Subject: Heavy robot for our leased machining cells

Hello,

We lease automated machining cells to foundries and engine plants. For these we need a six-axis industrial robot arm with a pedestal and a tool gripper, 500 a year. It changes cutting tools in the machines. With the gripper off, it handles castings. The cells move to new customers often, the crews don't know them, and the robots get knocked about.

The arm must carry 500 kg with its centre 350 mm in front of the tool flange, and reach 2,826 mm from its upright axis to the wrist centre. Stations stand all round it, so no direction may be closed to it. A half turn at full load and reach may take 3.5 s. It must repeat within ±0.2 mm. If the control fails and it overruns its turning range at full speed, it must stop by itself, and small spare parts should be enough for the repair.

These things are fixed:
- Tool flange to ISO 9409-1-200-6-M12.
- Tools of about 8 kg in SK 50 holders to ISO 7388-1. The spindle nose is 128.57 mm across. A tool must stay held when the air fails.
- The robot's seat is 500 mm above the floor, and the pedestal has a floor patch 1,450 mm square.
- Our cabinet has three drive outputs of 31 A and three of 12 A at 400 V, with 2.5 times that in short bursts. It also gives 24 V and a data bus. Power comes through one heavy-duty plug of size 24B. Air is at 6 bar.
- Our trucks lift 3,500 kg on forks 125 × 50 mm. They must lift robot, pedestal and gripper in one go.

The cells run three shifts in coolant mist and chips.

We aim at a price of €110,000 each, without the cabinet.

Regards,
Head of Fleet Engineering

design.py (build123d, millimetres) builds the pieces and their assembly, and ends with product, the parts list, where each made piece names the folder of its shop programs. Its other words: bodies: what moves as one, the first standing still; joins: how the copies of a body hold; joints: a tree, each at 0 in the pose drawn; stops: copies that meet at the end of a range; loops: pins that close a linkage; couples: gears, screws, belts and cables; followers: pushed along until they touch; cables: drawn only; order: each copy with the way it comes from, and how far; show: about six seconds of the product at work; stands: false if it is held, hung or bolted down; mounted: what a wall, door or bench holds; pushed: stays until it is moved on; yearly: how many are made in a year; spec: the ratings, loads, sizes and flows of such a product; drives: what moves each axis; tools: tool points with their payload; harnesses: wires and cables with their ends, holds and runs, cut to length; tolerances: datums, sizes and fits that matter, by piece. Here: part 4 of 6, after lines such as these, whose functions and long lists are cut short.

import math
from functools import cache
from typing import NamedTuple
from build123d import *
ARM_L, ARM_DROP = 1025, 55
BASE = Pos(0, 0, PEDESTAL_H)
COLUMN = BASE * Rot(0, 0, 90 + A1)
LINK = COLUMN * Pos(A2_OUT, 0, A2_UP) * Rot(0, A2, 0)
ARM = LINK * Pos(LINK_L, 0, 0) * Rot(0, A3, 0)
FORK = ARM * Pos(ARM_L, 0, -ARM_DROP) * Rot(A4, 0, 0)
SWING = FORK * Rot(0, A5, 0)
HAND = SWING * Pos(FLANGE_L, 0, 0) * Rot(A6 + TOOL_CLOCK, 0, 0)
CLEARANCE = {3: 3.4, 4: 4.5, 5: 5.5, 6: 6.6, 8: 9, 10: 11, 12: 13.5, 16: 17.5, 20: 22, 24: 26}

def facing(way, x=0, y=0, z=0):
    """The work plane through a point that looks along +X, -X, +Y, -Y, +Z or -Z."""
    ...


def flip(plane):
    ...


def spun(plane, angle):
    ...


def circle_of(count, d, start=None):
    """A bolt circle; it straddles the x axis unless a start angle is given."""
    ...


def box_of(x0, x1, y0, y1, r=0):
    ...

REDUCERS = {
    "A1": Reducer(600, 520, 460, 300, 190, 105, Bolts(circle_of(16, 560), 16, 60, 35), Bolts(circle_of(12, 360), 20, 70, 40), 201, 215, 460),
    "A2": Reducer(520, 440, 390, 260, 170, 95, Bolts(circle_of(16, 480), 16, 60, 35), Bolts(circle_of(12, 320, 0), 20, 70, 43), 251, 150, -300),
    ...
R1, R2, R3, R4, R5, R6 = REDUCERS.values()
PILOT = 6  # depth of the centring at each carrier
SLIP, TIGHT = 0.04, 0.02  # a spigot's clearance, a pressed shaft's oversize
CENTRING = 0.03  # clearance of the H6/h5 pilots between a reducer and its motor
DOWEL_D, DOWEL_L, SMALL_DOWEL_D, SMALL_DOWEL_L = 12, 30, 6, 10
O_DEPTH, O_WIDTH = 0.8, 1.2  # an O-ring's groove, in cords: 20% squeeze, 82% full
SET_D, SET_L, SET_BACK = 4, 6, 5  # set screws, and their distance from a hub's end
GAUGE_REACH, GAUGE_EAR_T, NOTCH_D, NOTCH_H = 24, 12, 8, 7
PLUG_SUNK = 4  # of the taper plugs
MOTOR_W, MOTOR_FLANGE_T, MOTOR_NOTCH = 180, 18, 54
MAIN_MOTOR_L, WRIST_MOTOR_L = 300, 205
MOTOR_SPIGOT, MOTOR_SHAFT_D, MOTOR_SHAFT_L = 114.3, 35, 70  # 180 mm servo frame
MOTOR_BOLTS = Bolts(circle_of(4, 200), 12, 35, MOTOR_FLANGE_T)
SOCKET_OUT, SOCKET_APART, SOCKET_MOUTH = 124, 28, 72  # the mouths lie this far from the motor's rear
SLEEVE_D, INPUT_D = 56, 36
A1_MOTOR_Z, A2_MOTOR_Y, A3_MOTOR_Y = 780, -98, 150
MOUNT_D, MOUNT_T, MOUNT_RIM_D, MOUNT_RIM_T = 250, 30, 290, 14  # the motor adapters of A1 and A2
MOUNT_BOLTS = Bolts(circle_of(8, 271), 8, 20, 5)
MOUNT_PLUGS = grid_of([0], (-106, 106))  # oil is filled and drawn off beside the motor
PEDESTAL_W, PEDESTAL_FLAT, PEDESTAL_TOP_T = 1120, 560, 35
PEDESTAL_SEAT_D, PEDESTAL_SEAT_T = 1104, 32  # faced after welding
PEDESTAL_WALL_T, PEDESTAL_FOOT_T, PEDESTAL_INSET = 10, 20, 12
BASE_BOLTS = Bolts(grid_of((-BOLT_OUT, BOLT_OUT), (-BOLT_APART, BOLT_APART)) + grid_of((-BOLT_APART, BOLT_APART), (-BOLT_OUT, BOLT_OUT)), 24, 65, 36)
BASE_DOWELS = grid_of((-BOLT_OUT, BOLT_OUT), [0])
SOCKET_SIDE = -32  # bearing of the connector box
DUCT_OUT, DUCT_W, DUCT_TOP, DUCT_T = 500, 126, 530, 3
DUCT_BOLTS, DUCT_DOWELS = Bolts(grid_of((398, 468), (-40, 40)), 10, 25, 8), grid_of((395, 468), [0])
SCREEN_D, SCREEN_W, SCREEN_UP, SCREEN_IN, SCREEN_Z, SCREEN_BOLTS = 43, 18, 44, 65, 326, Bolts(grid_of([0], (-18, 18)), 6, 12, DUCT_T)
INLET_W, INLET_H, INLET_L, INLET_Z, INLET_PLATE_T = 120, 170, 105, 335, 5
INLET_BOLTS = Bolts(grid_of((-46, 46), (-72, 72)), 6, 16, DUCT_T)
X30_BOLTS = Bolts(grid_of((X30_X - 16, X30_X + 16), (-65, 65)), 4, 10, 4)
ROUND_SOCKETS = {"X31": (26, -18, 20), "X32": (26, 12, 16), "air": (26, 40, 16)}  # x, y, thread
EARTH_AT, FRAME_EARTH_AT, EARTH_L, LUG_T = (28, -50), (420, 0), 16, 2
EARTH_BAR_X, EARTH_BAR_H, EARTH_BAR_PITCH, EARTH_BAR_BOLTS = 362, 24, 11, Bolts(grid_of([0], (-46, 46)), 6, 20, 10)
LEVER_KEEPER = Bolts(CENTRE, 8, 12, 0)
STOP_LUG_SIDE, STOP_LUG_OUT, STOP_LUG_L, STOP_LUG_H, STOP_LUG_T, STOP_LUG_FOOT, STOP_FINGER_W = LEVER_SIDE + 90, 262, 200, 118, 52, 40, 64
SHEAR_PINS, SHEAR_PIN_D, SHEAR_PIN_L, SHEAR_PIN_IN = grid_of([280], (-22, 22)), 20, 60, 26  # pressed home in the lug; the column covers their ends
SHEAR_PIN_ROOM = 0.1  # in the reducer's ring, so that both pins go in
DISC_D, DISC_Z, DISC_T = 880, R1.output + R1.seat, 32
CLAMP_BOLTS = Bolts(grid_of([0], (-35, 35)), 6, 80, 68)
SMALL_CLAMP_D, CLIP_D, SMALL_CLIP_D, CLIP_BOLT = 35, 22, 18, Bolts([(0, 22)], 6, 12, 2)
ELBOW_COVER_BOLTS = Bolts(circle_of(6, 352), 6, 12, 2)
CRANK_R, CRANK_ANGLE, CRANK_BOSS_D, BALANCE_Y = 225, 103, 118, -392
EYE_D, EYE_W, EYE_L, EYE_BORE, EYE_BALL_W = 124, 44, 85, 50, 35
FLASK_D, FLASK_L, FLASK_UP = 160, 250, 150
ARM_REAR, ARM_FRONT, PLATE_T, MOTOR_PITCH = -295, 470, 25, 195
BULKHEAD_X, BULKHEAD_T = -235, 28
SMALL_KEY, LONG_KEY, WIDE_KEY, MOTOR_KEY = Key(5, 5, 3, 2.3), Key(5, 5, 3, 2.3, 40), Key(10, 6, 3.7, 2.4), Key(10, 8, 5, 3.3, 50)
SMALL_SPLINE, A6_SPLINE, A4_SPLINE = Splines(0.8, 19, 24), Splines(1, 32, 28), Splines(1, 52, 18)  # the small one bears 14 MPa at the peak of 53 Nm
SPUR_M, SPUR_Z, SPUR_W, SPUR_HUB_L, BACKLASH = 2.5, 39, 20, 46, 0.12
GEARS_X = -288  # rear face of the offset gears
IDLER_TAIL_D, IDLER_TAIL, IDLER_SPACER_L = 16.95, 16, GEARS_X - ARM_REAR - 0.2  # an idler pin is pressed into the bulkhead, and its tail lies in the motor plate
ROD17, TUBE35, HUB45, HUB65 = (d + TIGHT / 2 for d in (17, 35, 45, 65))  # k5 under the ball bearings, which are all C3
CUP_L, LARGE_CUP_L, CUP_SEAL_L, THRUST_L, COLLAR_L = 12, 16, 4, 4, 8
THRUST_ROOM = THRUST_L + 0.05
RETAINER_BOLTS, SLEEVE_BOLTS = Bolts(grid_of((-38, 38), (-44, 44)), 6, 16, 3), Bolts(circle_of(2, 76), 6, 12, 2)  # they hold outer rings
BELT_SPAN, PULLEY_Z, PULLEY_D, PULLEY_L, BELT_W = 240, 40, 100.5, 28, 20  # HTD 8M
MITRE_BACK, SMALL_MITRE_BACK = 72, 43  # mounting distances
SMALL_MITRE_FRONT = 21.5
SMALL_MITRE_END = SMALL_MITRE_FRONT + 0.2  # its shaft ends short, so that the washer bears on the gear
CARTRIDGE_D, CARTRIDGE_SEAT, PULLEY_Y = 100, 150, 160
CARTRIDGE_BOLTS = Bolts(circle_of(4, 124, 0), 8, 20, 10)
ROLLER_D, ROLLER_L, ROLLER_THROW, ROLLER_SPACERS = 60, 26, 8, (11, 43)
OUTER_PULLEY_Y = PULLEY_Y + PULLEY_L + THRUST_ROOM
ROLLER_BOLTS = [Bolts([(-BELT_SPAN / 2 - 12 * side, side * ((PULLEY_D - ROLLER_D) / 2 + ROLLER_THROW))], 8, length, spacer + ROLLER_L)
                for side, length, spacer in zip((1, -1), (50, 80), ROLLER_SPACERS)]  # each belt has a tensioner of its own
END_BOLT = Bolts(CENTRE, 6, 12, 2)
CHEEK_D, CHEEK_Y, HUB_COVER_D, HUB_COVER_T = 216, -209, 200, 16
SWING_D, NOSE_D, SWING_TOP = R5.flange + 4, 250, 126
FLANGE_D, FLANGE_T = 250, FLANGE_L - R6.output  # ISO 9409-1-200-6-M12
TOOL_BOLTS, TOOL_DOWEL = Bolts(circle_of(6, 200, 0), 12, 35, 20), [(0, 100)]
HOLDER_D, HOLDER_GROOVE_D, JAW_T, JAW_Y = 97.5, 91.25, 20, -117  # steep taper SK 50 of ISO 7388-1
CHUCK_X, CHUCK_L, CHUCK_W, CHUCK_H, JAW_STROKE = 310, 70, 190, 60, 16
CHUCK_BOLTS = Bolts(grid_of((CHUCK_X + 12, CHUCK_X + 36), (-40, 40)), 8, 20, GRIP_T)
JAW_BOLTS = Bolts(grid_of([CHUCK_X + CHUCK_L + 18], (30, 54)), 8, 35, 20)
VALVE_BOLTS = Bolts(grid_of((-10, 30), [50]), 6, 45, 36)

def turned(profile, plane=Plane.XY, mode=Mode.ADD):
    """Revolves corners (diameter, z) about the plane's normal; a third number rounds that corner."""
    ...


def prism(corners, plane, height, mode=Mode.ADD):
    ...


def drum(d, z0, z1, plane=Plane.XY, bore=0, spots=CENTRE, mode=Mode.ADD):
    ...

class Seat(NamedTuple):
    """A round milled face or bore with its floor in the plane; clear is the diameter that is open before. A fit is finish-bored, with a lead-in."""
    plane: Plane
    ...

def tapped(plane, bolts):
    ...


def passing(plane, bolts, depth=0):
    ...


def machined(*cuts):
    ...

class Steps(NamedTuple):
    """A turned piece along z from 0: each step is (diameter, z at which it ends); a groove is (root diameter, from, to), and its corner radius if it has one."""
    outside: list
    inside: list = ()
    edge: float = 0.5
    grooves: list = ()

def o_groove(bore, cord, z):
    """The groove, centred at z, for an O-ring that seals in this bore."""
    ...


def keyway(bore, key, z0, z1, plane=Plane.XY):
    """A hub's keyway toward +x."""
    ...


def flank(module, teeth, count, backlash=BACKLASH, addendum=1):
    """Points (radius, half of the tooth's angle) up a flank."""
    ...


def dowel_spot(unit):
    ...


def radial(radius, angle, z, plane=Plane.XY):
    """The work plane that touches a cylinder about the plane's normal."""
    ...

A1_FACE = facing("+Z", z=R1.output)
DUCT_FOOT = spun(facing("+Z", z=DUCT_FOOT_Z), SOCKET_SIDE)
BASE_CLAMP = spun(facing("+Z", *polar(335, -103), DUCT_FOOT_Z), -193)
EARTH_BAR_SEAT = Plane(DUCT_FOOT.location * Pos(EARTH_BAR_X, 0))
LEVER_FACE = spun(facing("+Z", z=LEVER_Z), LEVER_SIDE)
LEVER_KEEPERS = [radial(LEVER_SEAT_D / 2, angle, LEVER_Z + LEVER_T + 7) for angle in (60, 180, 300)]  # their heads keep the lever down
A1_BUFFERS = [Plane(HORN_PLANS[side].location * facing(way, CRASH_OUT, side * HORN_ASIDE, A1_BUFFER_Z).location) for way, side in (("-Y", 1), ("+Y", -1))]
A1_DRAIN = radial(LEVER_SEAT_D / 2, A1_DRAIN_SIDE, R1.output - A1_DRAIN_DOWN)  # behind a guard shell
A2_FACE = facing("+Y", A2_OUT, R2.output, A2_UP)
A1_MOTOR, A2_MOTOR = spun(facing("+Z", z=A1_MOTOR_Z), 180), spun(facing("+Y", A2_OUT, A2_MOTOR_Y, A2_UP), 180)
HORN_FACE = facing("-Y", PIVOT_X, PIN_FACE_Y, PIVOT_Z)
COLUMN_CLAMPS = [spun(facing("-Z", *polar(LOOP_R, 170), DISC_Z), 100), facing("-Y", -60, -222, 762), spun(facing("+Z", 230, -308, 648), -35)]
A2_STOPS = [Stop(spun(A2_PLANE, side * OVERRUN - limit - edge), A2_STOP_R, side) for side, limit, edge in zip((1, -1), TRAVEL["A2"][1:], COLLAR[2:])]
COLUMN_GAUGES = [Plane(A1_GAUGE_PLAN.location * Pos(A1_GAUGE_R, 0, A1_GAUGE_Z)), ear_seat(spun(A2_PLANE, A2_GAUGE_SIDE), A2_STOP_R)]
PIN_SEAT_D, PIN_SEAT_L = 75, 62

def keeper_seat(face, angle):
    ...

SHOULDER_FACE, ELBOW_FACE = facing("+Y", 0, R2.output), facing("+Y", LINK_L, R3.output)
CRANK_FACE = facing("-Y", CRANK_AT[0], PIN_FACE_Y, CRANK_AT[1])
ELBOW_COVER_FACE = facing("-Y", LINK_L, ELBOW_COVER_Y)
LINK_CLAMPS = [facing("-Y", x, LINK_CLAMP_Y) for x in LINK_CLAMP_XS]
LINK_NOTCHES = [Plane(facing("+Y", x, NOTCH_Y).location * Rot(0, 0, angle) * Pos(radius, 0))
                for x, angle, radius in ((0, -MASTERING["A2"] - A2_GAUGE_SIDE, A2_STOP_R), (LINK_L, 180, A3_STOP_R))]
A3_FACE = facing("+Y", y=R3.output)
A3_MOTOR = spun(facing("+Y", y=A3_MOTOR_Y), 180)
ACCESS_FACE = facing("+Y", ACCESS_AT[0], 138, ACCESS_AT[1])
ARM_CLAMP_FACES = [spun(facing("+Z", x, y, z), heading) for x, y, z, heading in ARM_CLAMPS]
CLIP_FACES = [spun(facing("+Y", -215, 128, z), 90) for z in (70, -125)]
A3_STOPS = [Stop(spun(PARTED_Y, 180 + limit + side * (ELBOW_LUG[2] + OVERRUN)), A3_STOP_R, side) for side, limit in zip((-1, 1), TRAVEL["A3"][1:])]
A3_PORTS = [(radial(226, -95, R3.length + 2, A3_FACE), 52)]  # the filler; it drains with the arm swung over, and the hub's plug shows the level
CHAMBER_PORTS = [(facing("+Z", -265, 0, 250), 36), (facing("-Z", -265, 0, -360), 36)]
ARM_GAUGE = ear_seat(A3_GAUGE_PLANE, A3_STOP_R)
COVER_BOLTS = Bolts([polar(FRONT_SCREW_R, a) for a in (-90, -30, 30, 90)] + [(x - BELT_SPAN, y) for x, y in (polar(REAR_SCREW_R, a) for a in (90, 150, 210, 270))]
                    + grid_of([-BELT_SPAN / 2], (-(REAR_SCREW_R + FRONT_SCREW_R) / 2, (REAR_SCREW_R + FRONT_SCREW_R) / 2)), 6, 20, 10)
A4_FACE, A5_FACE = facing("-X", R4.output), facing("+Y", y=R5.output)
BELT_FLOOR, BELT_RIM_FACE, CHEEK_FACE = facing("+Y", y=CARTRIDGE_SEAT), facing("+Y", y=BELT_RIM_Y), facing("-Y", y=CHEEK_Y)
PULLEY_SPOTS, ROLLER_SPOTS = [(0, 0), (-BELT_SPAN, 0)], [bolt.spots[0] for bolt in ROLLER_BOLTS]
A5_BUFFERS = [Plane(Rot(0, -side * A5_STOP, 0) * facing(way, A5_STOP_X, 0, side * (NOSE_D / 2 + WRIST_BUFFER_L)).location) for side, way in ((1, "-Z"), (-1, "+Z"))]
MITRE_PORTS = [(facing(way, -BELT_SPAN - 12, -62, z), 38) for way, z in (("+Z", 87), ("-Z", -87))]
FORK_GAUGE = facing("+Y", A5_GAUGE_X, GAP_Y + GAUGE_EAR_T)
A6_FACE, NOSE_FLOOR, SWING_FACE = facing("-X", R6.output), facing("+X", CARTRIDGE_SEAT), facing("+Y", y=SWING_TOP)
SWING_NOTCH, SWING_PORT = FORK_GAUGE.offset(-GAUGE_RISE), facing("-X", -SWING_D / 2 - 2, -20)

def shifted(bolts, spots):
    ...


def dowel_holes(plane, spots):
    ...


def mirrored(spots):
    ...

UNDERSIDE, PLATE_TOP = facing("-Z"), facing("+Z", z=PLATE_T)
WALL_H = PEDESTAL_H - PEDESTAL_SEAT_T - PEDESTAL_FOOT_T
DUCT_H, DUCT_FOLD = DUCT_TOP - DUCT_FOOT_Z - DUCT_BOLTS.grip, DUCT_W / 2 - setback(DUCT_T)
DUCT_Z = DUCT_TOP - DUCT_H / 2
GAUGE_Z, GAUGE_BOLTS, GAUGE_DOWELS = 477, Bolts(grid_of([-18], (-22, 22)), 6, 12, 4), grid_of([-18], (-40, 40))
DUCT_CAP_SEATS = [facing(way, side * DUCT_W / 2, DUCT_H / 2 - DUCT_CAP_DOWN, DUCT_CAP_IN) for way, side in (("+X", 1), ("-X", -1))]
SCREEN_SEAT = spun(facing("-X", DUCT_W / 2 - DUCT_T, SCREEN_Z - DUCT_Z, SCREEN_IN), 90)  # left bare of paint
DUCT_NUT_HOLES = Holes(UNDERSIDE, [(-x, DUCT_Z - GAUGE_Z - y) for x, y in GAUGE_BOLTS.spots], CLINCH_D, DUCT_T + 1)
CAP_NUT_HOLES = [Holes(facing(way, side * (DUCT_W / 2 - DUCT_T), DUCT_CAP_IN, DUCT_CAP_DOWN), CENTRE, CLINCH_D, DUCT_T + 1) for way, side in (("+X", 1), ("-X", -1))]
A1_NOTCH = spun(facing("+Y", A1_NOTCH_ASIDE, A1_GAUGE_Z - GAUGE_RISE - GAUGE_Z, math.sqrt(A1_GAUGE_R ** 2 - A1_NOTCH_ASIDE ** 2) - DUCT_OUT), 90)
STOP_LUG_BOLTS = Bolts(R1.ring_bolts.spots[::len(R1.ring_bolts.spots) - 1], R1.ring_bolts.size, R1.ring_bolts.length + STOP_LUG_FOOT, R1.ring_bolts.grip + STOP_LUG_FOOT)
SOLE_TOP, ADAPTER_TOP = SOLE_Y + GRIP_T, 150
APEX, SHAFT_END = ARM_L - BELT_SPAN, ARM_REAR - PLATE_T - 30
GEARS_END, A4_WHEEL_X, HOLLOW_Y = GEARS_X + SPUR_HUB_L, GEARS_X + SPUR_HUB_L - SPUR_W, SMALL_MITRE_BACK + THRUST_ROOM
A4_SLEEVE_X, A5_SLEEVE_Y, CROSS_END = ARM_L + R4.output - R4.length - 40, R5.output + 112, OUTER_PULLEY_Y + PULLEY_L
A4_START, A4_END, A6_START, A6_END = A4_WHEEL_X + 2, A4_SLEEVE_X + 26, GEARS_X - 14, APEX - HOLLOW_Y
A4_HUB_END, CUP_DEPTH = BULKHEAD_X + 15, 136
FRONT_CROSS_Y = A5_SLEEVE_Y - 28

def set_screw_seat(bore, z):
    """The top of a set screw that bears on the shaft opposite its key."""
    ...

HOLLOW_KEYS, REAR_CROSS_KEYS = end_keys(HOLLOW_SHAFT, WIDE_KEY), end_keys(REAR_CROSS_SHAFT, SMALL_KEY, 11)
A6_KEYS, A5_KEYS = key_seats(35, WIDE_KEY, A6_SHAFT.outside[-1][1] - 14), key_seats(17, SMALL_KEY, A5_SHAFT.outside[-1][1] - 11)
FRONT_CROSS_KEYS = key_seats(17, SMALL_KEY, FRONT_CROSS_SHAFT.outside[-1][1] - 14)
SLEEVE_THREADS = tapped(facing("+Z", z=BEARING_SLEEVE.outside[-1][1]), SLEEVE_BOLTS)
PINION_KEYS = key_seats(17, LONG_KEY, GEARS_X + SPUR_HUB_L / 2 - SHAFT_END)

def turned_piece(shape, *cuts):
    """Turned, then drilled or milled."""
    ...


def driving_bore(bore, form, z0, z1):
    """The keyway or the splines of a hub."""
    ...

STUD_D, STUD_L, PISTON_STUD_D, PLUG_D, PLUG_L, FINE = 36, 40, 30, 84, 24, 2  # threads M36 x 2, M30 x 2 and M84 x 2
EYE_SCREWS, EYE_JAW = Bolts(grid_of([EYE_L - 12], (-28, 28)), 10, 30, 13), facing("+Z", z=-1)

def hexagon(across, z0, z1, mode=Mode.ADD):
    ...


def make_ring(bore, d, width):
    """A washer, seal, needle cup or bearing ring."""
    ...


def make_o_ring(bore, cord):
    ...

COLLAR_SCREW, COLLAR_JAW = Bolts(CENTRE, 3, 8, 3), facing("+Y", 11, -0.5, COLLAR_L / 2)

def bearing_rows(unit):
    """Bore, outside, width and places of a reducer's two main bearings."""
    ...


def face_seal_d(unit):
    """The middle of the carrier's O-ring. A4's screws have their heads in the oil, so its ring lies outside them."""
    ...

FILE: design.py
def make_reducer_ring(unit):
    bore, d, width, (near, far) = bearing_rows(unit)
    start, flange = PILOT + 2, unit.seat - unit.ring_bolts.grip
    with BuildPart() as ring:
        turned([(d, start), (unit.body - 2, start), (unit.body, start + 1), (unit.body, flange), (unit.flange, flange), (unit.flange, unit.seat), (unit.body - CENTRING, unit.seat),
                (unit.body - CENTRING, unit.length - 1), (unit.body - 2, unit.length), (d, unit.length), (d, far), (d - 10, far), (d - 10, near + width), (d, near + width)])
        drum(CLEARANCE[unit.ring_bolts.size], flange, unit.seat, spots=unit.ring_bolts.spots, mode=Mode.SUBTRACT)
        root, *walls = o_groove(unit.body, unit.cord, unit.seat + 8)
        drum(unit.body, *walls, bore=root, mode=Mode.SUBTRACT)
        if unit is R1:
            drum(SHEAR_PIN_D + SHEAR_PIN_ROOM, flange, unit.seat, spun(Plane.XY, STOP_LUG_SIDE), spots=SHEAR_PINS, mode=Mode.SUBTRACT)
    return ring.part


def make_reducer_carrier(unit):
    """The output carrier with its two cycloidal discs, and the three crank gears in its recess."""
    bore, d, width, (near, far) = bearing_rows(unit)
    bolts, middle = unit.carrier_bolts, (near + width + far) / 2
    with BuildPart() as carrier:
        turned([(unit.recess, 0), (unit.carrier - 2, 0), (unit.carrier - CENTRING, 1), (unit.carrier - CENTRING, near - 0.05), (bore - 0.06, near - 0.05), (bore - 0.06, far + width + 0.05),
                (unit.carrier, far + width + 0.05), (unit.carrier, unit.length), (SLEEVE_D + 2, unit.length), (SLEEVE_D + 2, 50), (50.1, 50), (50.1, 28), (unit.recess, 28)])
        for side in (-1, 1):
            drum(d - 14, *sorted((middle + side, middle + side * (far - middle - 1))), spots=[(1.5 * side, 0)], bore=bore - 20)
        drum(face_seal_d(unit) + O_WIDTH * unit.cord, 0, O_DEPTH * unit.cord, bore=face_seal_d(unit) - O_WIDTH * unit.cord, mode=Mode.SUBTRACT)
        gear = (unit.recess - 52) / 2 - 1
        drum(gear, 12, 26, spots=circle_of(3, gear + 51))
        drum(gear / 3, 9, 28, spots=circle_of(3, gear + 51))
        if bolts.grip == unit.length:
            machined(passing(UNDERSIDE, bolts))
        else:
            machined(tapped(UNDERSIDE, bolts))
        if unit not in (R4, R5):
            machined(dowel_holes(UNDERSIDE, mirrored(dowel_spot(unit))))
    return carrier.part


def make_main_bearing(unit):
    return make_ring(*bearing_rows(unit)[:3])


def make_output_seal(unit):
    return make_ring(unit.carrier - 2, bearing_rows(unit)[1], 8)


def make_spigot_seal(unit):
    return make_o_ring(unit.body - 2 * O_DEPTH * unit.cord, unit.cord)


def make_face_seal(unit):
    return make_o_ring(face_seal_d(unit) - unit.cord, unit.cord)


def make_input_gear(end, bore, depth, form, sleeve, hollow=0, land=0):
    """A reducer's input gear: the pinion, a shank, and the sleeve that takes the driving shaft; a long one has a land for its seal."""
    shank = 50 if hollow else INPUT_D
    with BuildPart() as gear:
        turned([(hollow, 11), (50, 11), (50, 50.1), (55, 50.1), (55, 54), (shank, 54), (shank, end - depth - 6), (sleeve, end - depth - 6), (sleeve, end - 1), (sleeve - 2, end),
                (bore + SLIP + 1, end), (bore + SLIP, end - 0.5), (bore + SLIP, end - depth), (hollow, end - depth)])
        driving_bore(bore, form, end - depth, end)
        if land:
            drum(sleeve, land - 12, land + 12)
    return gear.part


GEAR_FLOAT = 0.2  # a splined input gear lies between its reducer and its shaft's end
INPUT_GEARS = {axis: (seat - REDUCERS[axis].output - 6, MOTOR_SHAFT_D, MOTOR_SHAFT_L - 6, MOTOR_KEY, SLEEVE_D - SLIP)
               for axis, seat in (("A1", A1_MOTOR_Z), ("A2", A2_MOTOR_Y), ("A3", A3_MOTOR_Y))}
INPUT_GEARS.update(A4=(ARM_L + R4.output - A4_SLEEVE_X, A4_SPLINE.bore, A4_END - A4_SLEEVE_X + GEAR_FLOAT, A4_SPLINE, 70, 40),
                   A5=(A5_SLEEVE_Y - R5.output, SMALL_SPLINE.bore, A5_SLEEVE_Y - FRONT_CROSS_Y + GEAR_FLOAT, SMALL_SPLINE, INPUT_D + 2),
                   A6=(R6.output - PULLEY_Y, 35, PULLEY_L, WIDE_KEY, 44))


def make_motor_case(length, power=26):
    """A servo motor's case: flange at z = 0, notched body, rear cap, and two angled sockets on its +x side."""
    half, notch = MOTOR_W / 2, MOTOR_NOTCH
    body = [(x * u, y * v, r) for u, v in ((1, 1), (-1, 1), (-1, -1), (1, -1)) for x, y, r in ((half, notch - 6, 4), (notch + 4, notch + 4, 14), (notch - 6, half, 4))[::u * v]]
    with BuildPart() as case:
        prism(box_of(-half, half, -half, half, 18), Plane.XY, MOTOR_FLANGE_T)
        prism(body, Plane.XY, length - 40)
        prism([(0.97 * x, 0.97 * y, r) for x, y, r in body], Plane.XY, length)
        turned([(0, -4), (MOTOR_SPIGOT - CENTRING, -4), (MOTOR_SPIGOT - CENTRING, 0), (96, 0), (96, length + 3), (44, length + 3), (44, length + 14), (0, length + 14)])
        for y, d in ((-SOCKET_APART, 26), (SOCKET_APART, power)):
            drum(d + 6, half - 20, SOCKET_OUT + d / 2 + 3, facing("+X", 0, y, length - 32))
            drum(d, length - SOCKET_MOUTH, length - 32, spots=[(SOCKET_OUT, y)])
        drum(7, length + 3, length + 5.5, spots=circle_of(4, 80))  # screws of the resolver's cap
        drum(12, length - 6, length, bore=9, spots=circle_of(4, 138), mode=Mode.SUBTRACT)  # sunk screws of the rear cap
        drum(5, length - 4, length, spots=circle_of(4, 138), mode=Mode.SUBTRACT)
        turned([(0, -4), (60, -4), (60, -2), (47, -2), (47, 5), (MOTOR_SHAFT_D + 0.1, 5), (MOTOR_SHAFT_D + 0.1, 22), (156, 22), (156, length - 78), (130, length - 78),
                (130, length - 42), (25.1, length - 42), (25.1, length - 26), (60, length - 26), (60, length - 4), (0, length - 4)], mode=Mode.SUBTRACT)
        drum(CLEARANCE[MOTOR_BOLTS.size], 0, MOTOR_FLANGE_T, spots=MOTOR_BOLTS.spots, mode=Mode.SUBTRACT)
    return case.part


def make_motor_rotor(length, hollow=False):
    with BuildPart() as rotor:
        turned([(0, -2 if hollow else -MOTOR_SHAFT_L), (MOTOR_SHAFT_D, -2 if hollow else -MOTOR_SHAFT_L), (MOTOR_SHAFT_D, 22.1), (44, 22.1), (44, 34), (94, 34),
                (94, length - 90), (40, length - 90), (40, length - 42.1), (25, length - 42.1), (25, length - 6), (0, length - 6)])
        if hollow:
            turned([(0, -2), (20, -2), (SMALL_SPLINE.bore, 2), (SMALL_SPLINE.bore, 32), (0, 32)], mode=Mode.SUBTRACT)
            driving_bore(SMALL_SPLINE.bore, SMALL_SPLINE, -2, 32)
        else:
            prism(box_of(0, MOTOR_SHAFT_D / 2 + 3, -MOTOR_KEY.width / 2, MOTOR_KEY.width / 2), Plane.XY.offset(4 - MOTOR_SHAFT_L), MOTOR_KEY.length)
    return rotor.part


def make_mitre_gear(module, teeth, face, bore, hub, front, back, key):
    """A straight mitre gear with its apex at the origin and its hub toward +z; a tooth points to +x."""
    lean = math.sqrt(0.5)
    cone, formed = module * teeth / 2 / lean, teeth / lean
    heel = lambda rise, share=1: (2 * share * (cone + rise) * lean, share * (cone - rise) * lean)
    toe = 1 - face / cone
    side = flank(module, formed, 3)
    side = [(cone - 1.25 * module - 0.1, side[0][1]), *side, (cone + 1.2 * module, side[-1][1] - 0.3)]

    def gap(share):
        flanks = []
        for way in (-1, 1):
            points = [Vector(*polar(r * lean, way * (180 / teeth - half / lean)), (2 * cone - r) * lean) for r, half in side]
            flanks.append([p * (share * cone / p.dot(Vector(lean, 0, lean))) for p in points])
        edges = [edge for a, b, c, d, e in flanks for edge in (Edge.make_line(a, b), Edge.make_three_point_arc(b, c, d), Edge.make_line(d, e))]
        return Face(Wire([*edges, *(Edge.make_line(flanks[0][k], flanks[1][k]) for k in (0, -1))]))

    with BuildPart() as space:
        loft([gap(toe - 0.05), gap(1.05)], ruled=True)
    with BuildPart() as gear:
        inner, outer = heel(-2.5 * module, toe), heel(-3 * module)
        turned([(bore, front), (inner[0] - 2, front), inner, heel(module, toe), heel(module), outer, (hub, min(outer[1] + 4, back - 2)), (hub, back - 1.5), (hub - 3, back), (bore, back)])
        with PolarLocations(0, teeth, 180 / teeth):
            add(space.part, mode=Mode.SUBTRACT)
        keyway(bore, key, front, back)
        if key is WIDE_KEY:
            drum(SET_D, -SET_L - 2, 2, set_screw_seat(bore, back - SET_BACK), mode=Mode.SUBTRACT)
    return gear.part


def make_belt():
    with BuildPart() as belt:
        with BuildSketch():
            SlotCenterToCenter(BELT_SPAN, PULLEY_D + 5)
            SlotCenterToCenter(BELT_SPAN, PULLEY_D, mode=Mode.SUBTRACT)
        extrude(amount=BELT_W)
    return belt.part


def make_rod_end():
    """An eye whose slit shank two screws draw shut on the thread."""
    with BuildPart() as eye:
        drum(EYE_D, -EYE_W / 2, EYE_W / 2)
        fillet(eye.edges().filter_by(GeomType.CIRCLE), 6)
        prism(box_of(30, EYE_L, -39, 39, 5), Plane.XY.offset(-EYE_W / 2), EYE_W)
        drum(STUD_D, EYE_L - STUD_L - 2, EYE_L, facing("+X"), mode=Mode.SUBTRACT)
        prism(box_of(EYE_L - STUD_L, EYE_L, -EYE_D / 2, EYE_D / 2), EYE_JAW, 2, Mode.SUBTRACT)
        seat = EYE_JAW.offset(EYE_SCREWS.grip)
        machined(tapped(EYE_JAW, EYE_SCREWS), passing(seat, EYE_SCREWS, EYE_SCREWS.grip - 3), Seat(seat, 17, EYE_SCREWS.size, spots=EYE_SCREWS.spots))
        Sphere(34.03, mode=Mode.SUBTRACT)
        drum(62, -EYE_W, EYE_W, mode=Mode.SUBTRACT)
    return eye.part


def make_rod_end_ball():
    with BuildPart() as ball:
        drum(70, -EYE_BALL_W / 2, EYE_BALL_W / 2, bore=EYE_BORE)
        Sphere(34, mode=Mode.INTERSECT)
    return ball.part


def make_accumulator():
    with BuildPart() as flask:
        turned([(10, -13), (22, -13), (22, 0), (44, 0), (44, 24), (FLASK_D, 44, 72), (FLASK_D, FLASK_L - 6, 72), (36, FLASK_L + 12), (36, FLASK_L + 26), (0, FLASK_L + 26),
                (0, FLASK_L + 6), (FLASK_D - 18, FLASK_L - 13, 64), (FLASK_D - 18, 51, 64), (10, 30)])
        hexagon(46, 2, 18)
        drum(10, 0, 20, mode=Mode.SUBTRACT)
    return flask.part


def make_breather():
    with BuildPart() as breather:
        turned([(0, -6), (8, -6), (8, 0), (11, 0), (11, 8, 2), (0, 8)])
        hexagon(12, 0, 4)
        drum(5, -6, 6, mode=Mode.SUBTRACT)
    return breather.part


def make_pressure_gauge():
    with BuildPart() as gauge:
        drum(16, -12, 0)
        hexagon(22, 0, 16)
        drum(40, -12, 12, facing("+X", z=32))
    return gauge.part


def make_valve():
    with BuildPart() as valve:
        prism(box_of(-40, 60, 22, 78, 3), Plane.XY, VALVE_BOLTS.grip)
        drum(CLEARANCE[VALVE_BOLTS.size], 0, VALVE_BOLTS.grip, spots=VALVE_BOLTS.spots, mode=Mode.SUBTRACT)
    return valve.part


CHUCK_FRONT, SLIDE_Y = CHUCK_X + CHUCK_L, JAW_Y + JAW_T / 2 + JAW_BOLTS.grip / 2
CHUCK_PINION, CHUCK_PINION_D = facing("+X", CHUCK_FRONT - 32, SLIDE_Y), 14


def tee(play):
    half = [(CHUCK_FRONT + 32, 10 + play), (CHUCK_FRONT - 8 + play, 10 + play), (CHUCK_FRONT - 8 + play, 18 + play), (CHUCK_FRONT - 22 - play, 18 + play)]
    return half + mirrored(half)[::-1]


def make_gripper_body():
    with BuildPart() as body:
        prism(box_of(CHUCK_X, CHUCK_FRONT, SOLE_TOP, SOLE_TOP + CHUCK_H, 3), Plane.XY.offset(-CHUCK_W / 2), CHUCK_W)
        prism(tee(0.05), facing("+Z", 0, SLIDE_Y, -66 - JAW_STROKE), 2 * (66 + JAW_STROKE), Mode.SUBTRACT)
        drum(CHUCK_PINION_D + SLIP, 0, 12, CHUCK_PINION, mode=Mode.SUBTRACT)
        machined(tapped(facing("-Y", y=SOLE_TOP), CHUCK_BOLTS))
    return body.part


def make_gripper_slide():
    """A base jaw with its rack, about the middle of its guide."""
    with BuildPart() as slide:
        prism(tee(0), Plane.XY.offset(18), 48)
        prism(box_of(CHUCK_FRONT - 22, CHUCK_FRONT - 8, CHUCK_PINION_D / 2 + 0.05, 18), Plane.XY.offset(-17), 35)
        drum(CLEARANCE[JAW_BOLTS.size], -11, 11, facing("-Y"), spots=JAW_BOLTS.spots, mode=Mode.SUBTRACT)
    return slide.part


def make_gripper_pinion():
    return turned_piece(Steps([(CHUCK_PINION_D, 24)]))


def make_tool_holder():
    """A boring head on an SK 50 taper with its pull stud, about the middle of the gripper groove."""
    with BuildPart() as holder:
        turned([(0, -147), (28, -147), (28, -138), (21, -134), (21, -120), (36, -118), (36, -113), (40.2, -113), (69.85, -11.2), (69.85, -8), (HOLDER_D, -8), (HOLDER_D, -3.7),
                (HOLDER_GROOVE_D, -1.85), (HOLDER_GROOVE_D, 1.85), (HOLDER_D, 3.7), (HOLDER_D, 8), (78, 8), (78, 150), (50, 166), (0, 166)])
    return holder.part


# ---------------------------------------------------------------- where each copy sits, and on which body
def at(frame, plane, z=0, turn=0):
    return frame * plane.location * Pos(0, 0, z) * Rot(0, 0, turn)


def up(place, *zs):
    return [place * Pos(0, 0, z) for z in zs]


def spread(place, spots):
    return [place * Pos(*spot) for spot in spots]


def heads(place, bolts):
    """The screws of a pattern, from the face that they go into."""
    return spread(place * Pos(0, 0, bolts.grip), bolts.spots)


def keys_in(place, seats):
    return spread(place * seats.plane.location, seats.spots)


COPIES = {}


def place(name, body, *places):
    """Notes copies of a piece on a body, and gives their names."""
    listed = COPIES.setdefault(name, [])
    listed += [(body, spot) for spot in places]
    return [f"{name}-{k + 1}" for k in range(len(listed) - len(places), len(listed))]


def where(copy):
    name, _, k = copy.rpartition("-")
    return COPIES[name][int(k) - 1][1]


def point(frame, x=0, y=0, z=0):
    return [round(v, 3) for v in (frame * Pos(x, y, z)).position]


def along(frame, x=0, y=0, z=1):
    return [round(v, 6) for v in ((frame * Pos(x, y, z)).position - frame.position).normalized()]


JOINS, OVER = [], Rot(180, 0, 0)


def put(copies, travel, frame=None, into=None, join="press"):
    """A step of assembly: the copies come along the frame's z (their own, if none is given), from above or, with a negative travel, from below."""
    if into:
        JOINS.extend([copy, into[0], join] for copy in copies)
    return {"put": copies, "from": along(frame or where(copies[0]), z=math.copysign(1, travel)), "travel": abs(travel)}


def tucked_in(copies, lift, centre, reach):
    """Screws that come in from the side, one by one, before they go down their own axis; reach scales their place (x, y) to the way out."""
    steps = []
    for copy in copies:
        spot = (centre.inverse() * where(copy)).position
        way = (centre * Pos(reach[0] * spot.X, reach[1] * spot.Y)).position - centre.position
        steps.append({"put": [copy], "path": [[lift * v for v in along(where(copy))], list(way)]})
    return steps


def group(name, steps, travel, frame):
    return [{"group": name, "steps": steps}, put(["@" + name], travel, frame)]


def screw_name(bolts):
    return f"Screw M{bolts.size}x{bolts.length}"


def screwed(body, seat, bolts):
    return put(place(screw_name(bolts), body, *heads(seat, bolts)), bolts.length + 5)


def body_of(copy):
    name, _, k = copy.rpartition("-")
    return COPIES[name][int(k) - 1][0]


def clinched(sheet, holes, t):
    """Self-clinching nuts behind the holes; those in a tray's sides come in from above."""
    step = put(place("Clinch nut", body_of(*sheet), *(spot * OVER for spot in spread(at(where(*sheet), holes.plane, -t), holes.spots))), 12, into=sheet)
    return step if holes.plane.z_dir.Z else {"put": step["put"], "path": [[12 * v for v in step["from"]], [130 * v for v in along(where(*sheet))]]}


def set_screw(body, hub, bore, z):
    return put(place("Set screw", body, at(hub, set_screw_seat(bore, z))), 40)


def end_screw(body, seat):
    return [put(place("End washer", body, seat), 10), screwed(body, seat, END_BOLT)]


def stretched(name, body, spot):
    return {"put": place(name, body, spot), "in_place": "opened"}  # a closed rubber ring, stretched over into its groove


def bearing(size, spot, shaft, housing, travel):
    """A ball bearing, its rings pressed on the shaft and into the housing; the outer ring of a 6007 is only pushed to its shoulder."""
    rings = []
    for ring, mate in (("inner", shaft), ("outer", housing)):
        rings += place(f"Bearing {size} {ring}", body_of(*mate), spot)
        if (size, ring) != ("6007", "outer"):
            JOINS.append([rings[-1], mate[0], "press"])
    return put(rings, travel)


def keyed(name, body, spot, shaft):
    return put(place(name, body, spot), 10, into=shaft)


def reducer(axis, ring, carrier, gear):
    """The parts of one reducer; each argument is (body, place of the carrier's face)."""
    unit = REDUCERS[axis]
    return (place(f"{axis} reducer ring", *ring) + place(f"{axis} reducer carrier", *carrier) + place(f"{axis} input gear", *gear)
            + place(f"{axis} main bearing", ring[0], *up(ring[1], *bearing_rows(unit)[3])) + place(f"{axis} output seal", ring[0], *up(ring[1], PILOT + 3))
            + place(f"{axis} spigot seal", ring[0], *up(ring[1], unit.seat + 8)) + place(f"{axis} face seal", carrier[0], *up(carrier[1], (O_DEPTH - 0.5) * unit.cord)))


def motor(kind, length, body, rotor, spot, turn=0, bolts=MOTOR_BOLTS):
    parts = (place(f"{kind} motor case", body, spot) + place(f"{kind} motor rotor", rotor, spot * Rot(0, 0, turn)) + place(f"{kind} motor stator", body, *up(spot, 24))
             + place(f"{kind} motor brake", body, *up(spot, length - 74)) + place(f"{kind} motor resolver", body, *up(spot, length - 26)) + place(f"{kind} motor seal", body, *up(spot, -2)))
    return [put(parts, 450), screwed(body, spot, bolts)]


def motor_adapter(face):
    adapter = place("Motor adapter", "column", *up(face, -MOUNT_T))
    steps = [{"put": adapter}, stretched("Adapter O-ring", "column", *up(face, -8)), put(place("Input seal", "column", *up(face, -14)), 30, into=adapter),
             put(place("Oil plug", "column", *spread(face, MOUNT_PLUGS)), 25)]
    return [*group(adapter[0].lower().replace("-", " "), steps, -300, face), {**screwed("column", face * OVER * Pos(0, 0, MOUNT_T - MOUNT_RIM_T), MOUNT_BOLTS), "travel": 300}]


def ring_screws(body, unit, face):
    return screwed(body, face * Pos(0, 0, unit.seat) * OVER, unit.ring_bolts)


def pin_pair(body, face, spots, into):
    """A round dowel, and a diamond pin whose lands stand across the line between the two, so that their spacing can't bind."""
    first, (x, y) = spots
    along = math.degrees(math.atan2(y - first[1], x - first[0]))
    return [put(place("Dowel", body, face * Pos(*first, -DOWEL_L / 2)), 30, into=into),
            put(place("Diamond pin", body, face * Pos(x, y, -DOWEL_L / 2) * Rot(0, 0, along)), 30, into=into)]


def hub_dowel(body, unit, face, hub, into_carrier=1):
    """The pilot centres the hub, so its pin only clocks it: the shank is pressed into the hub, and the head's lands stand across the radius."""
    (x, y), = dowel_spot(unit)
    spot = face * Pos(x, y) * Rot(90 - 90 * into_carrier, 0, into_carrier * math.degrees(math.atan2(y, x))) * Pos(0, 0, -DOWEL_L / 2)
    return put(place("Diamond pin", body, spot), 30, into=hub)


def hub_screws(body, unit, face):
    return [screwed(body, face * OVER, unit.carrier_bolts), put(place("Oil plug", body, *up(face * OVER, unit.carrier_bolts.grip)), 25)]


def clamped(body, seat, name="Conduit clamp", bolts=CLAMP_BOLTS):
    return [put(place(name, body, seat), 20), screwed(body, seat, bolts)]


def buffered(body, frame, seats, name="Buffer"):
    return [put(place(name, body, at(frame, seat)), 22) for seat in seats]


def plugged(body, frame, ports):
    return [put(place("Taper plug", body, at(frame, plane, -PLUG_SUNK)), 20) for plane, *depth in ports]


def pivot_pin(casting, face, angle):
    body, frame = body_of(*casting), where(*casting)
    return [put(place("Pivot pin", body, at(frame, face, -PIN_SEAT_L)), 65, into=casting), put(place("Keeper screw", body, at(frame, keeper_seat(face, angle))), 40)]


def notch(piece, seat):
    return put(place("Gauge notch", body_of(*piece), at(where(*piece), seat)), 12, into=piece)


def gauge(body, seat):
    return put(place("Gauge cartridge", body, seat), GAUGE_REACH + 2)


def build_pedestal():
    foot = place("Pedestal foot", "base", Location())
    walls = place("Pedestal wall", "base", *(flip(radial(PEDESTAL_W / 2 - PEDESTAL_INSET, turn, PEDESTAL_FOOT_T + WALL_H / 2)).location for turn in range(0, 360, 90)))
    top = place("Pedestal top", "base", *up(BASE, -PEDESTAL_SEAT_T))
    JOINS.extend([wall, other, "weld"] for k, wall in enumerate(walls) for other in (walls[k - 1], top[0]))
    return [{"put": foot}, *(put([wall], 500, BASE, foot, "weld") for wall in walls), put(top, 50),
            put(place("Dowel", "base", *spread(BASE * Pos(0, 0, -DOWEL_L / 2), BASE_DOWELS)), 30, into=top)]


INLET = at(BASE, radial(DUCT_OUT, SOCKET_SIDE, INLET_Z))
SOCKETS = INLET * Pos(0, 0, INLET_L + INLET_PLATE_T)


def inlet_unit():
    """The cable duct with the connector box."""
    duct = place("Cable duct", "base", at(BASE, radial(DUCT_OUT, SOCKET_SIDE, DUCT_Z)) * Rot(0, 180, 0))
    return [{"put": duct}, put(place("Duct foot", "base", at(BASE, DUCT_FOOT)), -20, into=duct, join="weld"), clinched(duct, DUCT_NUT_HOLES, DUCT_T),
            put(place("Connector box", "base", INLET), 30),
            screwed("base", INLET * OVER, INLET_BOLTS), put(place("Connector plate", "base", *up(INLET, INLET_L)), 30),
            screwed("base", *up(INLET, INLET_L), INLET_BOLTS._replace(grip=INLET_PLATE_T)), put(place("Motor socket", "base", SOCKETS), 30), screwed("base", SOCKETS, X30_BOLTS),
            *(put(place(name, "base", SOCKETS * Pos(*ROUND_SOCKETS[key][:2])), 30) for name, key in (("Data socket", "X31"), ("Valve socket", "X32"), ("Air coupling", "air"))),
            put(place("Earth stud", "base", SOCKETS * Pos(*EARTH_AT)), 30)]


def screen_clamp():
    """It is closed round the motor cables once the leads are plugged in behind the sockets."""
    seat = at(where("Cable duct-1"), SCREEN_SEAT)
    way = [[reach * v for v in along(INLET, *direction)] for reach, direction in ((25, (0, 0, -1)), (60, (0, -1, 0)), (400, (1, 0, 0)))]
    return [{"put": place("Screen clamp", "base", seat), "path": way}, put(place("Button screw", "base", *heads(seat * OVER, SCREEN_BOLTS)), 20)]


def duct_top():
    """The cap closes the duct and ties its sides together. The bracket over it carries A1's mastering notch:
    it is set and screwed tight, then its two dowel holes are reamed through both pieces, and pinned."""
    duct, face = where("Cable duct-1"), at(BASE, radial(DUCT_OUT, SOCKET_SIDE, GAUGE_Z))
    bracket = place("Gauge bracket", "base", face)
    cap = place("Duct cap", "base", at(duct, facing("-Y", y=DUCT_H / 2)))
    return [*group("duct cap", [{"put": cap}, *(clinched(cap, holes, DUCT_T) for holes in CAP_NUT_HOLES)], -100, INLET),
            *(put(place("Button screw", "base", at(duct, seat)), 20) for seat in DUCT_CAP_SEATS),
            *group("gauge bracket", [{"put": bracket}, notch(bracket, A1_NOTCH)], 80, face), screwed("base", face, GAUGE_BOLTS),
            put(place("Small dowel", "base", *spread(face * Pos(0, 0, -SMALL_DOWEL_L / 2), GAUGE_DOWELS)), 15, into=["Cable duct-1"])]

def build_base():
    """The column takes the A1 reducer, the base frame is bolted under it, and both go onto the pedestal."""
    frame, column = place("Base frame", "base", BASE), place("Column", "column", COLUMN)
    fixed, turning, seat = at(BASE, A1_FACE), at(COLUMN, A1_FACE), at(COLUMN, A1_MOTOR)
    bar, foot, flange = at(BASE, EARTH_BAR_SEAT), at(BASE, DUCT_FOOT), at(COLUMN, A1_FACE, R1.seat, STOP_LUG_SIDE) * OVER
    lug = place("Stop lug", "column", at(COLUMN, radial(STOP_LUG_OUT, STOP_LUG_SIDE, DISC_Z - R1.ring_bolts.grip)))
    pins = place("Shear pin", "column", *spread(flange * Pos(0, 0, R1.ring_bolts.grip + SHEAR_PIN_IN - SHEAR_PIN_L), SHEAR_PINS))
    base = [{"put": frame}, hub_dowel("base", R1, fixed, frame), *clamped("base", at(BASE, BASE_CLAMP)), *clamped("base", bar, "Earth bar", EARTH_BAR_BOLTS),
            put(place("Dowel", "base", *spread(foot * Pos(0, 0, -DOWEL_L / 2), DUCT_DOWELS)), 30, into=frame), *group("inlet", inlet_unit(), 100, BASE), screwed("base", foot, DUCT_BOLTS),
            put(place("Earth stud", "base", foot * Pos(*FRAME_EARTH_AT, DUCT_BOLTS.grip)), 30),
            put(place("Earth nut", "base", where("Earth stud-1") * Pos(0, 0, -INLET_PLATE_T - LUG_T) * OVER), 200),
            *(put(place("Earth nut", "base", *up(where(f"Earth stud-{k}"), z)), 20) for k, z in ((1, 6), (2, 6 + LUG_T))), *duct_top(),
            put(place("Stop lever", "trailing stop", at(BASE, LEVER_FACE)), 150), *(screwed("base", at(BASE, seat), LEVER_KEEPER) for seat in LEVER_KEEPERS),
            *buffered("base", BASE, A1_BUFFERS, "Crash buffer"), *plugged("base", BASE, [[A1_DRAIN]])]
    steps = [{"put": column}, *motor_adapter(seat), *motor_adapter(at(COLUMN, A2_MOTOR)),
             *pivot_pin(column, HORN_FACE, 0), *buffered("column", COLUMN, [stop.seat for stop in A2_STOPS]),
             gauge("column", at(COLUMN, COLUMN_GAUGES[1])), *(step for face in COLUMN_CLAMPS for step in clamped("column", at(COLUMN, face))),
             put(reducer("A1", ("column", turning), ("base", fixed), ("A1 rotor", turning * Rot(0, 0, 180))), -350),
             screwed("column", flange, R1.ring_bolts._replace(spots=R1.ring_bolts.spots[1:-1])),
             *group("stop lug", [{"put": lug}, put(pins, -40, into=lug)], -100, BASE), screwed("column", flange, STOP_LUG_BOLTS),
             *group("base", base, -150, BASE), *hub_screws("base", R1, fixed)]
    return [*group("turntable", steps, 100, BASE), *tucked_in(place("Base bolt", "base", *heads(BASE, BASE_BOLTS)), BASE_BOLTS.length + 5, BASE, (1, 1)),
            *motor("Main", MAIN_MOTOR_L, "column", "A1 rotor", seat)]


def build_shoulder():
    link = place("Link arm", "link", LINK)
    fixed, turning = at(COLUMN, A2_FACE), at(LINK, SHOULDER_FACE)
    return [put(reducer("A2", ("column", fixed), ("link", turning), ("A2 rotor", fixed * Rot(0, 0, 180))), -250), ring_screws("column", R2, fixed),
            *motor("Main", MAIN_MOTOR_L, "column", "A2 rotor", at(COLUMN, A2_MOTOR)),
            *group("link", [{"put": link}, hub_dowel("link", R2, turning, link), hub_dowel("link", R3, at(LINK, ELBOW_FACE), link),
                            *pivot_pin(link, CRANK_FACE, CRANK_ANGLE), *(notch(link, seat) for seat in LINK_NOTCHES),
                            *(step for face in LINK_CLAMPS for step in clamped("link", at(LINK, face)))], -200, turning),
            *hub_screws("link", R2, turning)]


def build_elbow():
    arm = place("Arm", "arm", ARM)
    fixed, turning, cover = at(LINK, ELBOW_FACE), at(ARM, A3_FACE), at(LINK, ELBOW_COVER_FACE)
    return [*group("arm", [{"put": arm}, put(place("Input seal", "arm", *up(turning, R3.length + 5)), -100, into=arm),
                           put(reducer("A3", ("arm", turning), ("link", fixed), ("A3 rotor", turning * Rot(0, 0, 180))), -400), ring_screws("arm", R3, turning),
                           *buffered("arm", ARM, [stop.seat for stop in A3_STOPS]), *plugged("arm", ARM, A3_PORTS + CHAMBER_PORTS),
                           gauge("arm", at(ARM, ARM_GAUGE)), put(place("Access cap", "arm", at(ARM, ACCESS_FACE)), 20, into=arm),
                           *(step for face, name in zip(CLIP_FACES, ("Cable clip", "Small clip")) for step in clamped("arm", at(ARM, face), name, CLIP_BOLT)),
                           *(step for face, name in zip(ARM_CLAMP_FACES, ("Conduit clamp", "Small clamp")) for step in clamped("arm", at(ARM, face), name))], 100, fixed),
            *hub_screws("link", R3, fixed), put(place("Elbow cover", "link", cover), 150), put(place("Button screw", "link", *heads(cover, ELBOW_COVER_BOLTS)), 20),
            *motor("Main", MAIN_MOTOR_L, "arm", "A3 rotor", at(ARM, A3_MOTOR))]


SHAFTS = at(ARM, facing("+X", z=-ARM_DROP), turn=90)  # z along the arm, keys upward
REAR_CROSS, FRONT_CROSS, NOSE_AXIS = at(FORK, facing("+Y", -BELT_SPAN)), at(SWING, facing("+Y")), at(SWING, facing("+X"))
# Module, teeth and face. The small pair's flanks bear 600 MPa at the motor's rated torque and 900 at A5's peak.
LARGE_MITRE, SMALL_MITRE = (3, 30, 14, 35, 47, 46, MITRE_BACK, WIDE_KEY), (3, 22, 15, 17 - TIGHT, 36, SMALL_MITRE_FRONT, SMALL_MITRE_BACK, SMALL_KEY)
HALF_TOOTH, SMALL_HALF_TOOTH = (Rot(0, 0, 180 / gear[1]) for gear in (LARGE_MITRE, SMALL_MITRE))
A4_AT, A5_AT, A6_AT = up(SHAFTS, A4_START, SHAFT_END, A6_START)


def cartridge(body, axis, runner, spot, crossed=True):
    """A bearing cartridge with its hollow shaft and mitre gear; axis and spot lie at the gear's apex. Those that a cross shaft runs through are sealed against the belt case."""
    housing, shaft = place("Cartridge", body, *up(axis, MITRE_BACK)), place("Hollow shaft", runner, *up(spot, HOLLOW_Y))
    steps = [{"put": shaft}, bearing("6007", *up(spot, MITRE_BACK), shaft, housing, -60), put(housing, 150)]
    if crossed:
        mouth = PULLEY_Y + PULLEY_L - CUP_SEAL_L
        steps += [put(place("Cartridge seal", body, *up(axis, PULLEY_Y - 23)), 60, into=housing),
                  *(put(place(name, runner, *up(spot, z)), travel, into=shaft) for name, z, travel in (("Needle bearing", HOLLOW_Y, -40), ("Needle bearing", mouth - CUP_L, 40), ("Cup seal", mouth, 40)))]
    return [*steps, bearing("6007", *up(spot, PULLEY_Y - 14), shaft, housing, 60), *(keyed("Wide key", runner, seat, shaft) for seat in keys_in(where(shaft[0]), HOLLOW_KEYS)),
            put(place("Large mitre gear", runner, spot), -50, into=shaft), set_screw(runner, spot, TUBE35, MITRE_BACK - SET_BACK)]


def cup_pair(tube, mouth):
    """A seal and two needle cups in one end of the A6 tube; mouth looks into it."""
    return [put(place(name, "A6 shaft", *up(mouth, z)), -200, into=tube)
            for name, z in (("Cup seal", CUP_DEPTH - CUP_SEAL_L), ("Needle bearing", CUP_DEPTH - CUP_SEAL_L - CUP_L), ("Needle bearing", 0))]


def thrust_collar(shaft, mouth, travel):
    """A thrust bearing and a clamped collar keep a shaft from sliding into the tube that mouth looks into."""
    body, seat = body_of(*shaft), mouth * Pos(0, 0, -THRUST_ROOM - COLLAR_L)
    return [put(place("Thrust bearing", body, *up(mouth, -THRUST_ROOM)), travel), put(place("Shaft collar", body, seat), travel, into=shaft, join="clamp"),
            screwed(body, at(seat, COLLAR_JAW), COLLAR_SCREW)]


def shaft_pack():
    """The A6 tube and the A5 rod with their nested mitre gears."""
    tube, rod = place("A6 shaft", "A6 shaft", A6_AT), place("A5 shaft", "A5 shaft", A5_AT)
    sleeve, apex = place("Bearing sleeve", "fork", at(FORK, facing("+X"), R4.output - PILOT)), SHAFTS * Pos(0, 0, APEX) * OVER
    front = at(where(*sleeve), SLEEVE_THREADS.plane)
    JOINS.append([*sleeve, "Fork-1", "press"])
    return [{"put": tube}, *cup_pair(tube, *up(apex, HOLLOW_Y)), bearing("6007", *up(SHAFTS, APEX - MITRE_BACK - 14), tube, sleeve, 60), put(sleeve, -1100),
            put(place("End washer", "fork", *spread(front, SLEEVE_BOLTS.spots)), 30), screwed("fork", front, SLEEVE_BOLTS),
            keyed("Wide key", "A6 shaft", *keys_in(A6_AT, A6_KEYS), tube), put(place("Large mitre gear", "A6 shaft", apex), -50, into=tube),
            set_screw("A6 shaft", apex, TUBE35, MITRE_BACK - SET_BACK), put(rod, -1150), *cup_pair(tube, A6_AT),
            put(place("Thrust bearing", "A5 shaft", *up(apex, SMALL_MITRE_BACK)), -40), keyed("Small key", "A5 shaft", *keys_in(A5_AT, A5_KEYS), rod),
            put(place("Small mitre gear", "A5 shaft", apex), -40, into=rod), *end_screw("A5 shaft", apex * Pos(0, 0, SMALL_MITRE_FRONT) * OVER), *thrust_collar(rod, A6_AT, -60)]


def swing_unit():
    housing, face, side = place("Swing housing", "swing", SWING), at(SWING, A6_FACE), at(SWING, A5_FACE)
    output, flange = at(HAND, facing("-X", -FLANGE_T)), at(HAND, facing("+X", -FLANGE_T))
    disc = place("Tool flange", "hand", *up(flange, -PILOT))
    pins = [hub_dowel("hand", R6, flange, disc, into_carrier=-1), put(place("Dowel", "hand", *spread(flange * Pos(0, 0, FLANGE_T - DOWEL_L / 2), TOOL_DOWEL)), 30, into=disc)]
    return [{"put": housing}, *group("A6 cartridge", cartridge("swing", NOSE_AXIS, "A6 input", NOSE_AXIS * HALF_TOOTH, False), 220, NOSE_AXIS),
            screwed("swing", at(SWING, NOSE_FLOOR), CARTRIDGE_BOLTS),
            put(reducer("A6", ("swing", face), ("hand", output), ("A6 input", NOSE_AXIS * HALF_TOOTH * Pos(0, 0, R6.output) * OVER)), -100), ring_screws("swing", R6, face),
            *group("tool flange", [{"put": disc}, *pins], 30, flange),  # its pins are pressed in on the bench, not through the reducer's bearings
            screwed("hand", flange, R6.carrier_bolts), put(place("Oil plug", "hand", *up(flange, FLANGE_T - 8)), 30),
            put(reducer("A5", ("swing", side), ("fork", at(FORK, A5_FACE)), ("A5 input", side)), -100), ring_screws("swing", R5, side),
            notch(housing, SWING_NOTCH), *plugged("swing", SWING, [[SWING_PORT]])]


def belt_stage(axis, y, front, rear):
    """Two like pulleys, flanged on opposite sides, go on together with their belt; front and rear are (body, place, shaft)."""
    wheels = place(f"{axis} pulley", front[0], *up(front[1], y)) + place(f"{axis} pulley", rear[0], rear[1] * Pos(0, 0, y + PULLEY_L) * OVER)
    JOINS.extend([wheel, shaft, "press"] for wheel, shaft in zip(wheels, (front[2], rear[2])))
    belt = place("Belt", "fork", at(FORK, facing("+Y", -BELT_SPAN / 2), y + (PULLEY_L - BELT_W) / 2))
    return [put(wheels, 90), {"put": belt, "in_place": "wound"}]  # the endless belt slides on with its pulleys


def wrist_unit():
    fork, output = place("Fork", "fork", FORK), at(FORK, A4_FACE)
    tube, pivot, rear = place("A4 shaft", "A4 shaft", A4_AT), at(FORK, facing("+Y")), REAR_CROSS * SMALL_HALF_TOOTH
    rear_shaft, front_shaft = place("Rear cross shaft", "A5 cross", *up(rear, SMALL_MITRE_END)), place("Front cross shaft", "A5 input", *up(FRONT_CROSS, FRONT_CROSS_Y))
    rear_keys, front_keys = keys_in(where(*rear_shaft), REAR_CROSS_KEYS), keys_in(where(*front_shaft), FRONT_CROSS_KEYS)
    steps = [{"put": fork}, *buffered("fork", FORK, A5_BUFFERS, "Wrist buffer"), *plugged("fork", FORK, MITRE_PORTS),
             *group("shaft pack", shaft_pack(), -150, SHAFTS),
             put(reducer("A4", ("arm", A4_RING), ("fork", output), ("A4 shaft", SHAFTS * Pos(0, 0, ARM_L + R4.output) * OVER)), 1100), screwed("fork", output, R4.carrier_bolts),
             *group("A4 shaft", [{"put": tube}, put(place("Large cup seal", "A4 shaft", *up(A4_AT, LARGE_CUP_L)), -30, into=tube),
                                 put(place("Large needle bearing", "A4 shaft", A4_AT), -30, into=tube)], -1000, SHAFTS)]
    swing = swing_unit()
    *front, mitre, lock = cartridge("fork", pivot, "A6 pivot", FRONT_CROSS)
    swing += [put(place("Swing seal", "swing", *up(pivot, SWING_TOP - 33)), 40, into=["Swing housing-1"]), bearing("61920", *up(pivot, SWING_TOP - 20), ["Cartridge-2"], ["Swing housing-1"], 40)]
    front += [put(front_shaft, -200), *thrust_collar(front_shaft, *up(FRONT_CROSS, HOLLOW_Y), -160), {**mitre, "travel": 200}, lock]
    back = [*cartridge("fork", REAR_CROSS, "A6 cross", REAR_CROSS * HALF_TOOTH), put(rear_shaft, -200), put(place("Thrust bearing", "A5 cross", *up(rear, SMALL_MITRE_BACK)), -40),
            keyed("Small key", "A5 cross", rear_keys[0], rear_shaft), put(place("Small mitre gear", "A5 cross", rear), -40, into=rear_shaft),
            *end_screw("A5 cross", rear * Pos(0, 0, SMALL_MITRE_FRONT) * OVER)]
    cover = at(FORK, flip(CHEEK_FACE), -HUB_COVER_T)
    lifted = [[2 * v for v in along(pivot)], [300 * v for v in along(SWING, 1, 0, 0)]]  # it slides in with its O-ring clear of the cheek
    steps += [{"group": "swing", "steps": swing}, {"put": ["@swing"], "path": lifted}, gauge("fork", at(FORK, FORK_GAUGE)),
              put(place("Hub cover", "fork", cover), -50), screwed("fork", at(FORK, flip(A5_FACE)), R5.carrier_bolts),
              put(place("Oil plug", "fork", cover * Pos(0, 0, 4) * OVER), 25), *group("pivot cartridge", front, 340, pivot), *group("rear cartridge", back, 220, pivot),
              screwed("fork", at(FORK, BELT_FLOOR), shifted(CARTRIDGE_BOLTS, PULLEY_SPOTS)),
              *belt_stage("A6", PULLEY_Y, ("A6 pivot", FRONT_CROSS, "Hollow shaft-2"), ("A6 cross", REAR_CROSS * HALF_TOOTH, "Hollow shaft-3"))]
    ends = (("A5 input", FRONT_CROSS, *front_shaft), ("A5 cross", rear, *rear_shaft))
    for (body, spot, shaft), seats in zip(ends, (front_keys, rear_keys)):
        steps += [put(place("Thrust bearing", body, *up(spot, OUTER_PULLEY_Y - THRUST_L)), 40), keyed("Small key", body, seats[-1], [shaft])]
    steps += belt_stage("A5", OUTER_PULLEY_Y, *ends)
    for body, spot, shaft in ends:
        steps += end_screw(body, *up(spot, CROSS_END))
    for name, bolt, turn in zip(("Roller spacer", "Long roller spacer"), ROLLER_BOLTS, (0, 180)):
        post = at(FORK, BELT_FLOOR) * Pos(*bolt.spots[0]) * Rot(0, 0, turn)
        steps += [put(place(name, "fork", post), 90), put(place("Tension roller", "fork", *up(post, bolt.grip - ROLLER_L)), 90), screwed("fork", at(FORK, BELT_FLOOR), bolt)]
    return [*steps, put(place("Belt cover", "fork", at(FORK, BELT_RIM_FACE)), 30), screwed("fork", at(FORK, BELT_RIM_FACE), COVER_BOLTS)]


A4_RING = at(ARM, facing("-X", ARM_L + R4.output, 0, -ARM_DROP))
OFFSET_SIDE = {"A4": -1, "A6": 1}  # the A4 motor is the lowest, the A6 motor the highest


def offset_axis(axis, share):
    return SHAFTS * Pos(OFFSET_SIDE[axis] * share * MOTOR_PITCH, 0)


def offset_stage(axis):
    """The idler on its pin, and the pinion on its shaft; those of A4 lie hub to the rear."""
    hub = Pos(0, 0, GEARS_X) if axis == "A6" else Pos(0, 0, GEARS_END) * OVER
    middle, outer, rotor = offset_axis(axis, 0.5), offset_axis(axis, 1), f"{axis} rotor"
    pin, idler = place("Idler pin", "arm", *up(middle, ARM_REAR - IDLER_TAIL)), place("Idler", f"{axis} idler", middle * hub)
    shaft = place("Pinion shaft", rotor, *up(outer, SHAFT_END))
    JOINS.append([*pin, "Arm-1", "press"])
    return [*group(f"{axis} idler", [{"put": pin}, bearing("6203", *up(middle, GEARS_END - 12), pin, idler, -80), put(idler, -80, middle),
                                     bearing("6203", *up(middle, GEARS_X), pin, idler, -50), put(place("Idler spacer", "arm", *up(middle, GEARS_X - IDLER_SPACER_L)), -30)], -120, middle),
            *group(f"{axis} pinion", [{"put": shaft}, keyed("Long key", rotor, *keys_in(where(*shaft), PINION_KEYS), shaft),
                                      put(place("Pinion", rotor, outer * hub), -130, outer, shaft), set_screw(rotor, outer * hub, ROD17, SPUR_HUB_L - 2 * SET_BACK),
                                      bearing("6203", *up(outer, BULKHEAD_X), shaft, ["Arm-1"], 30)], -120, outer)]
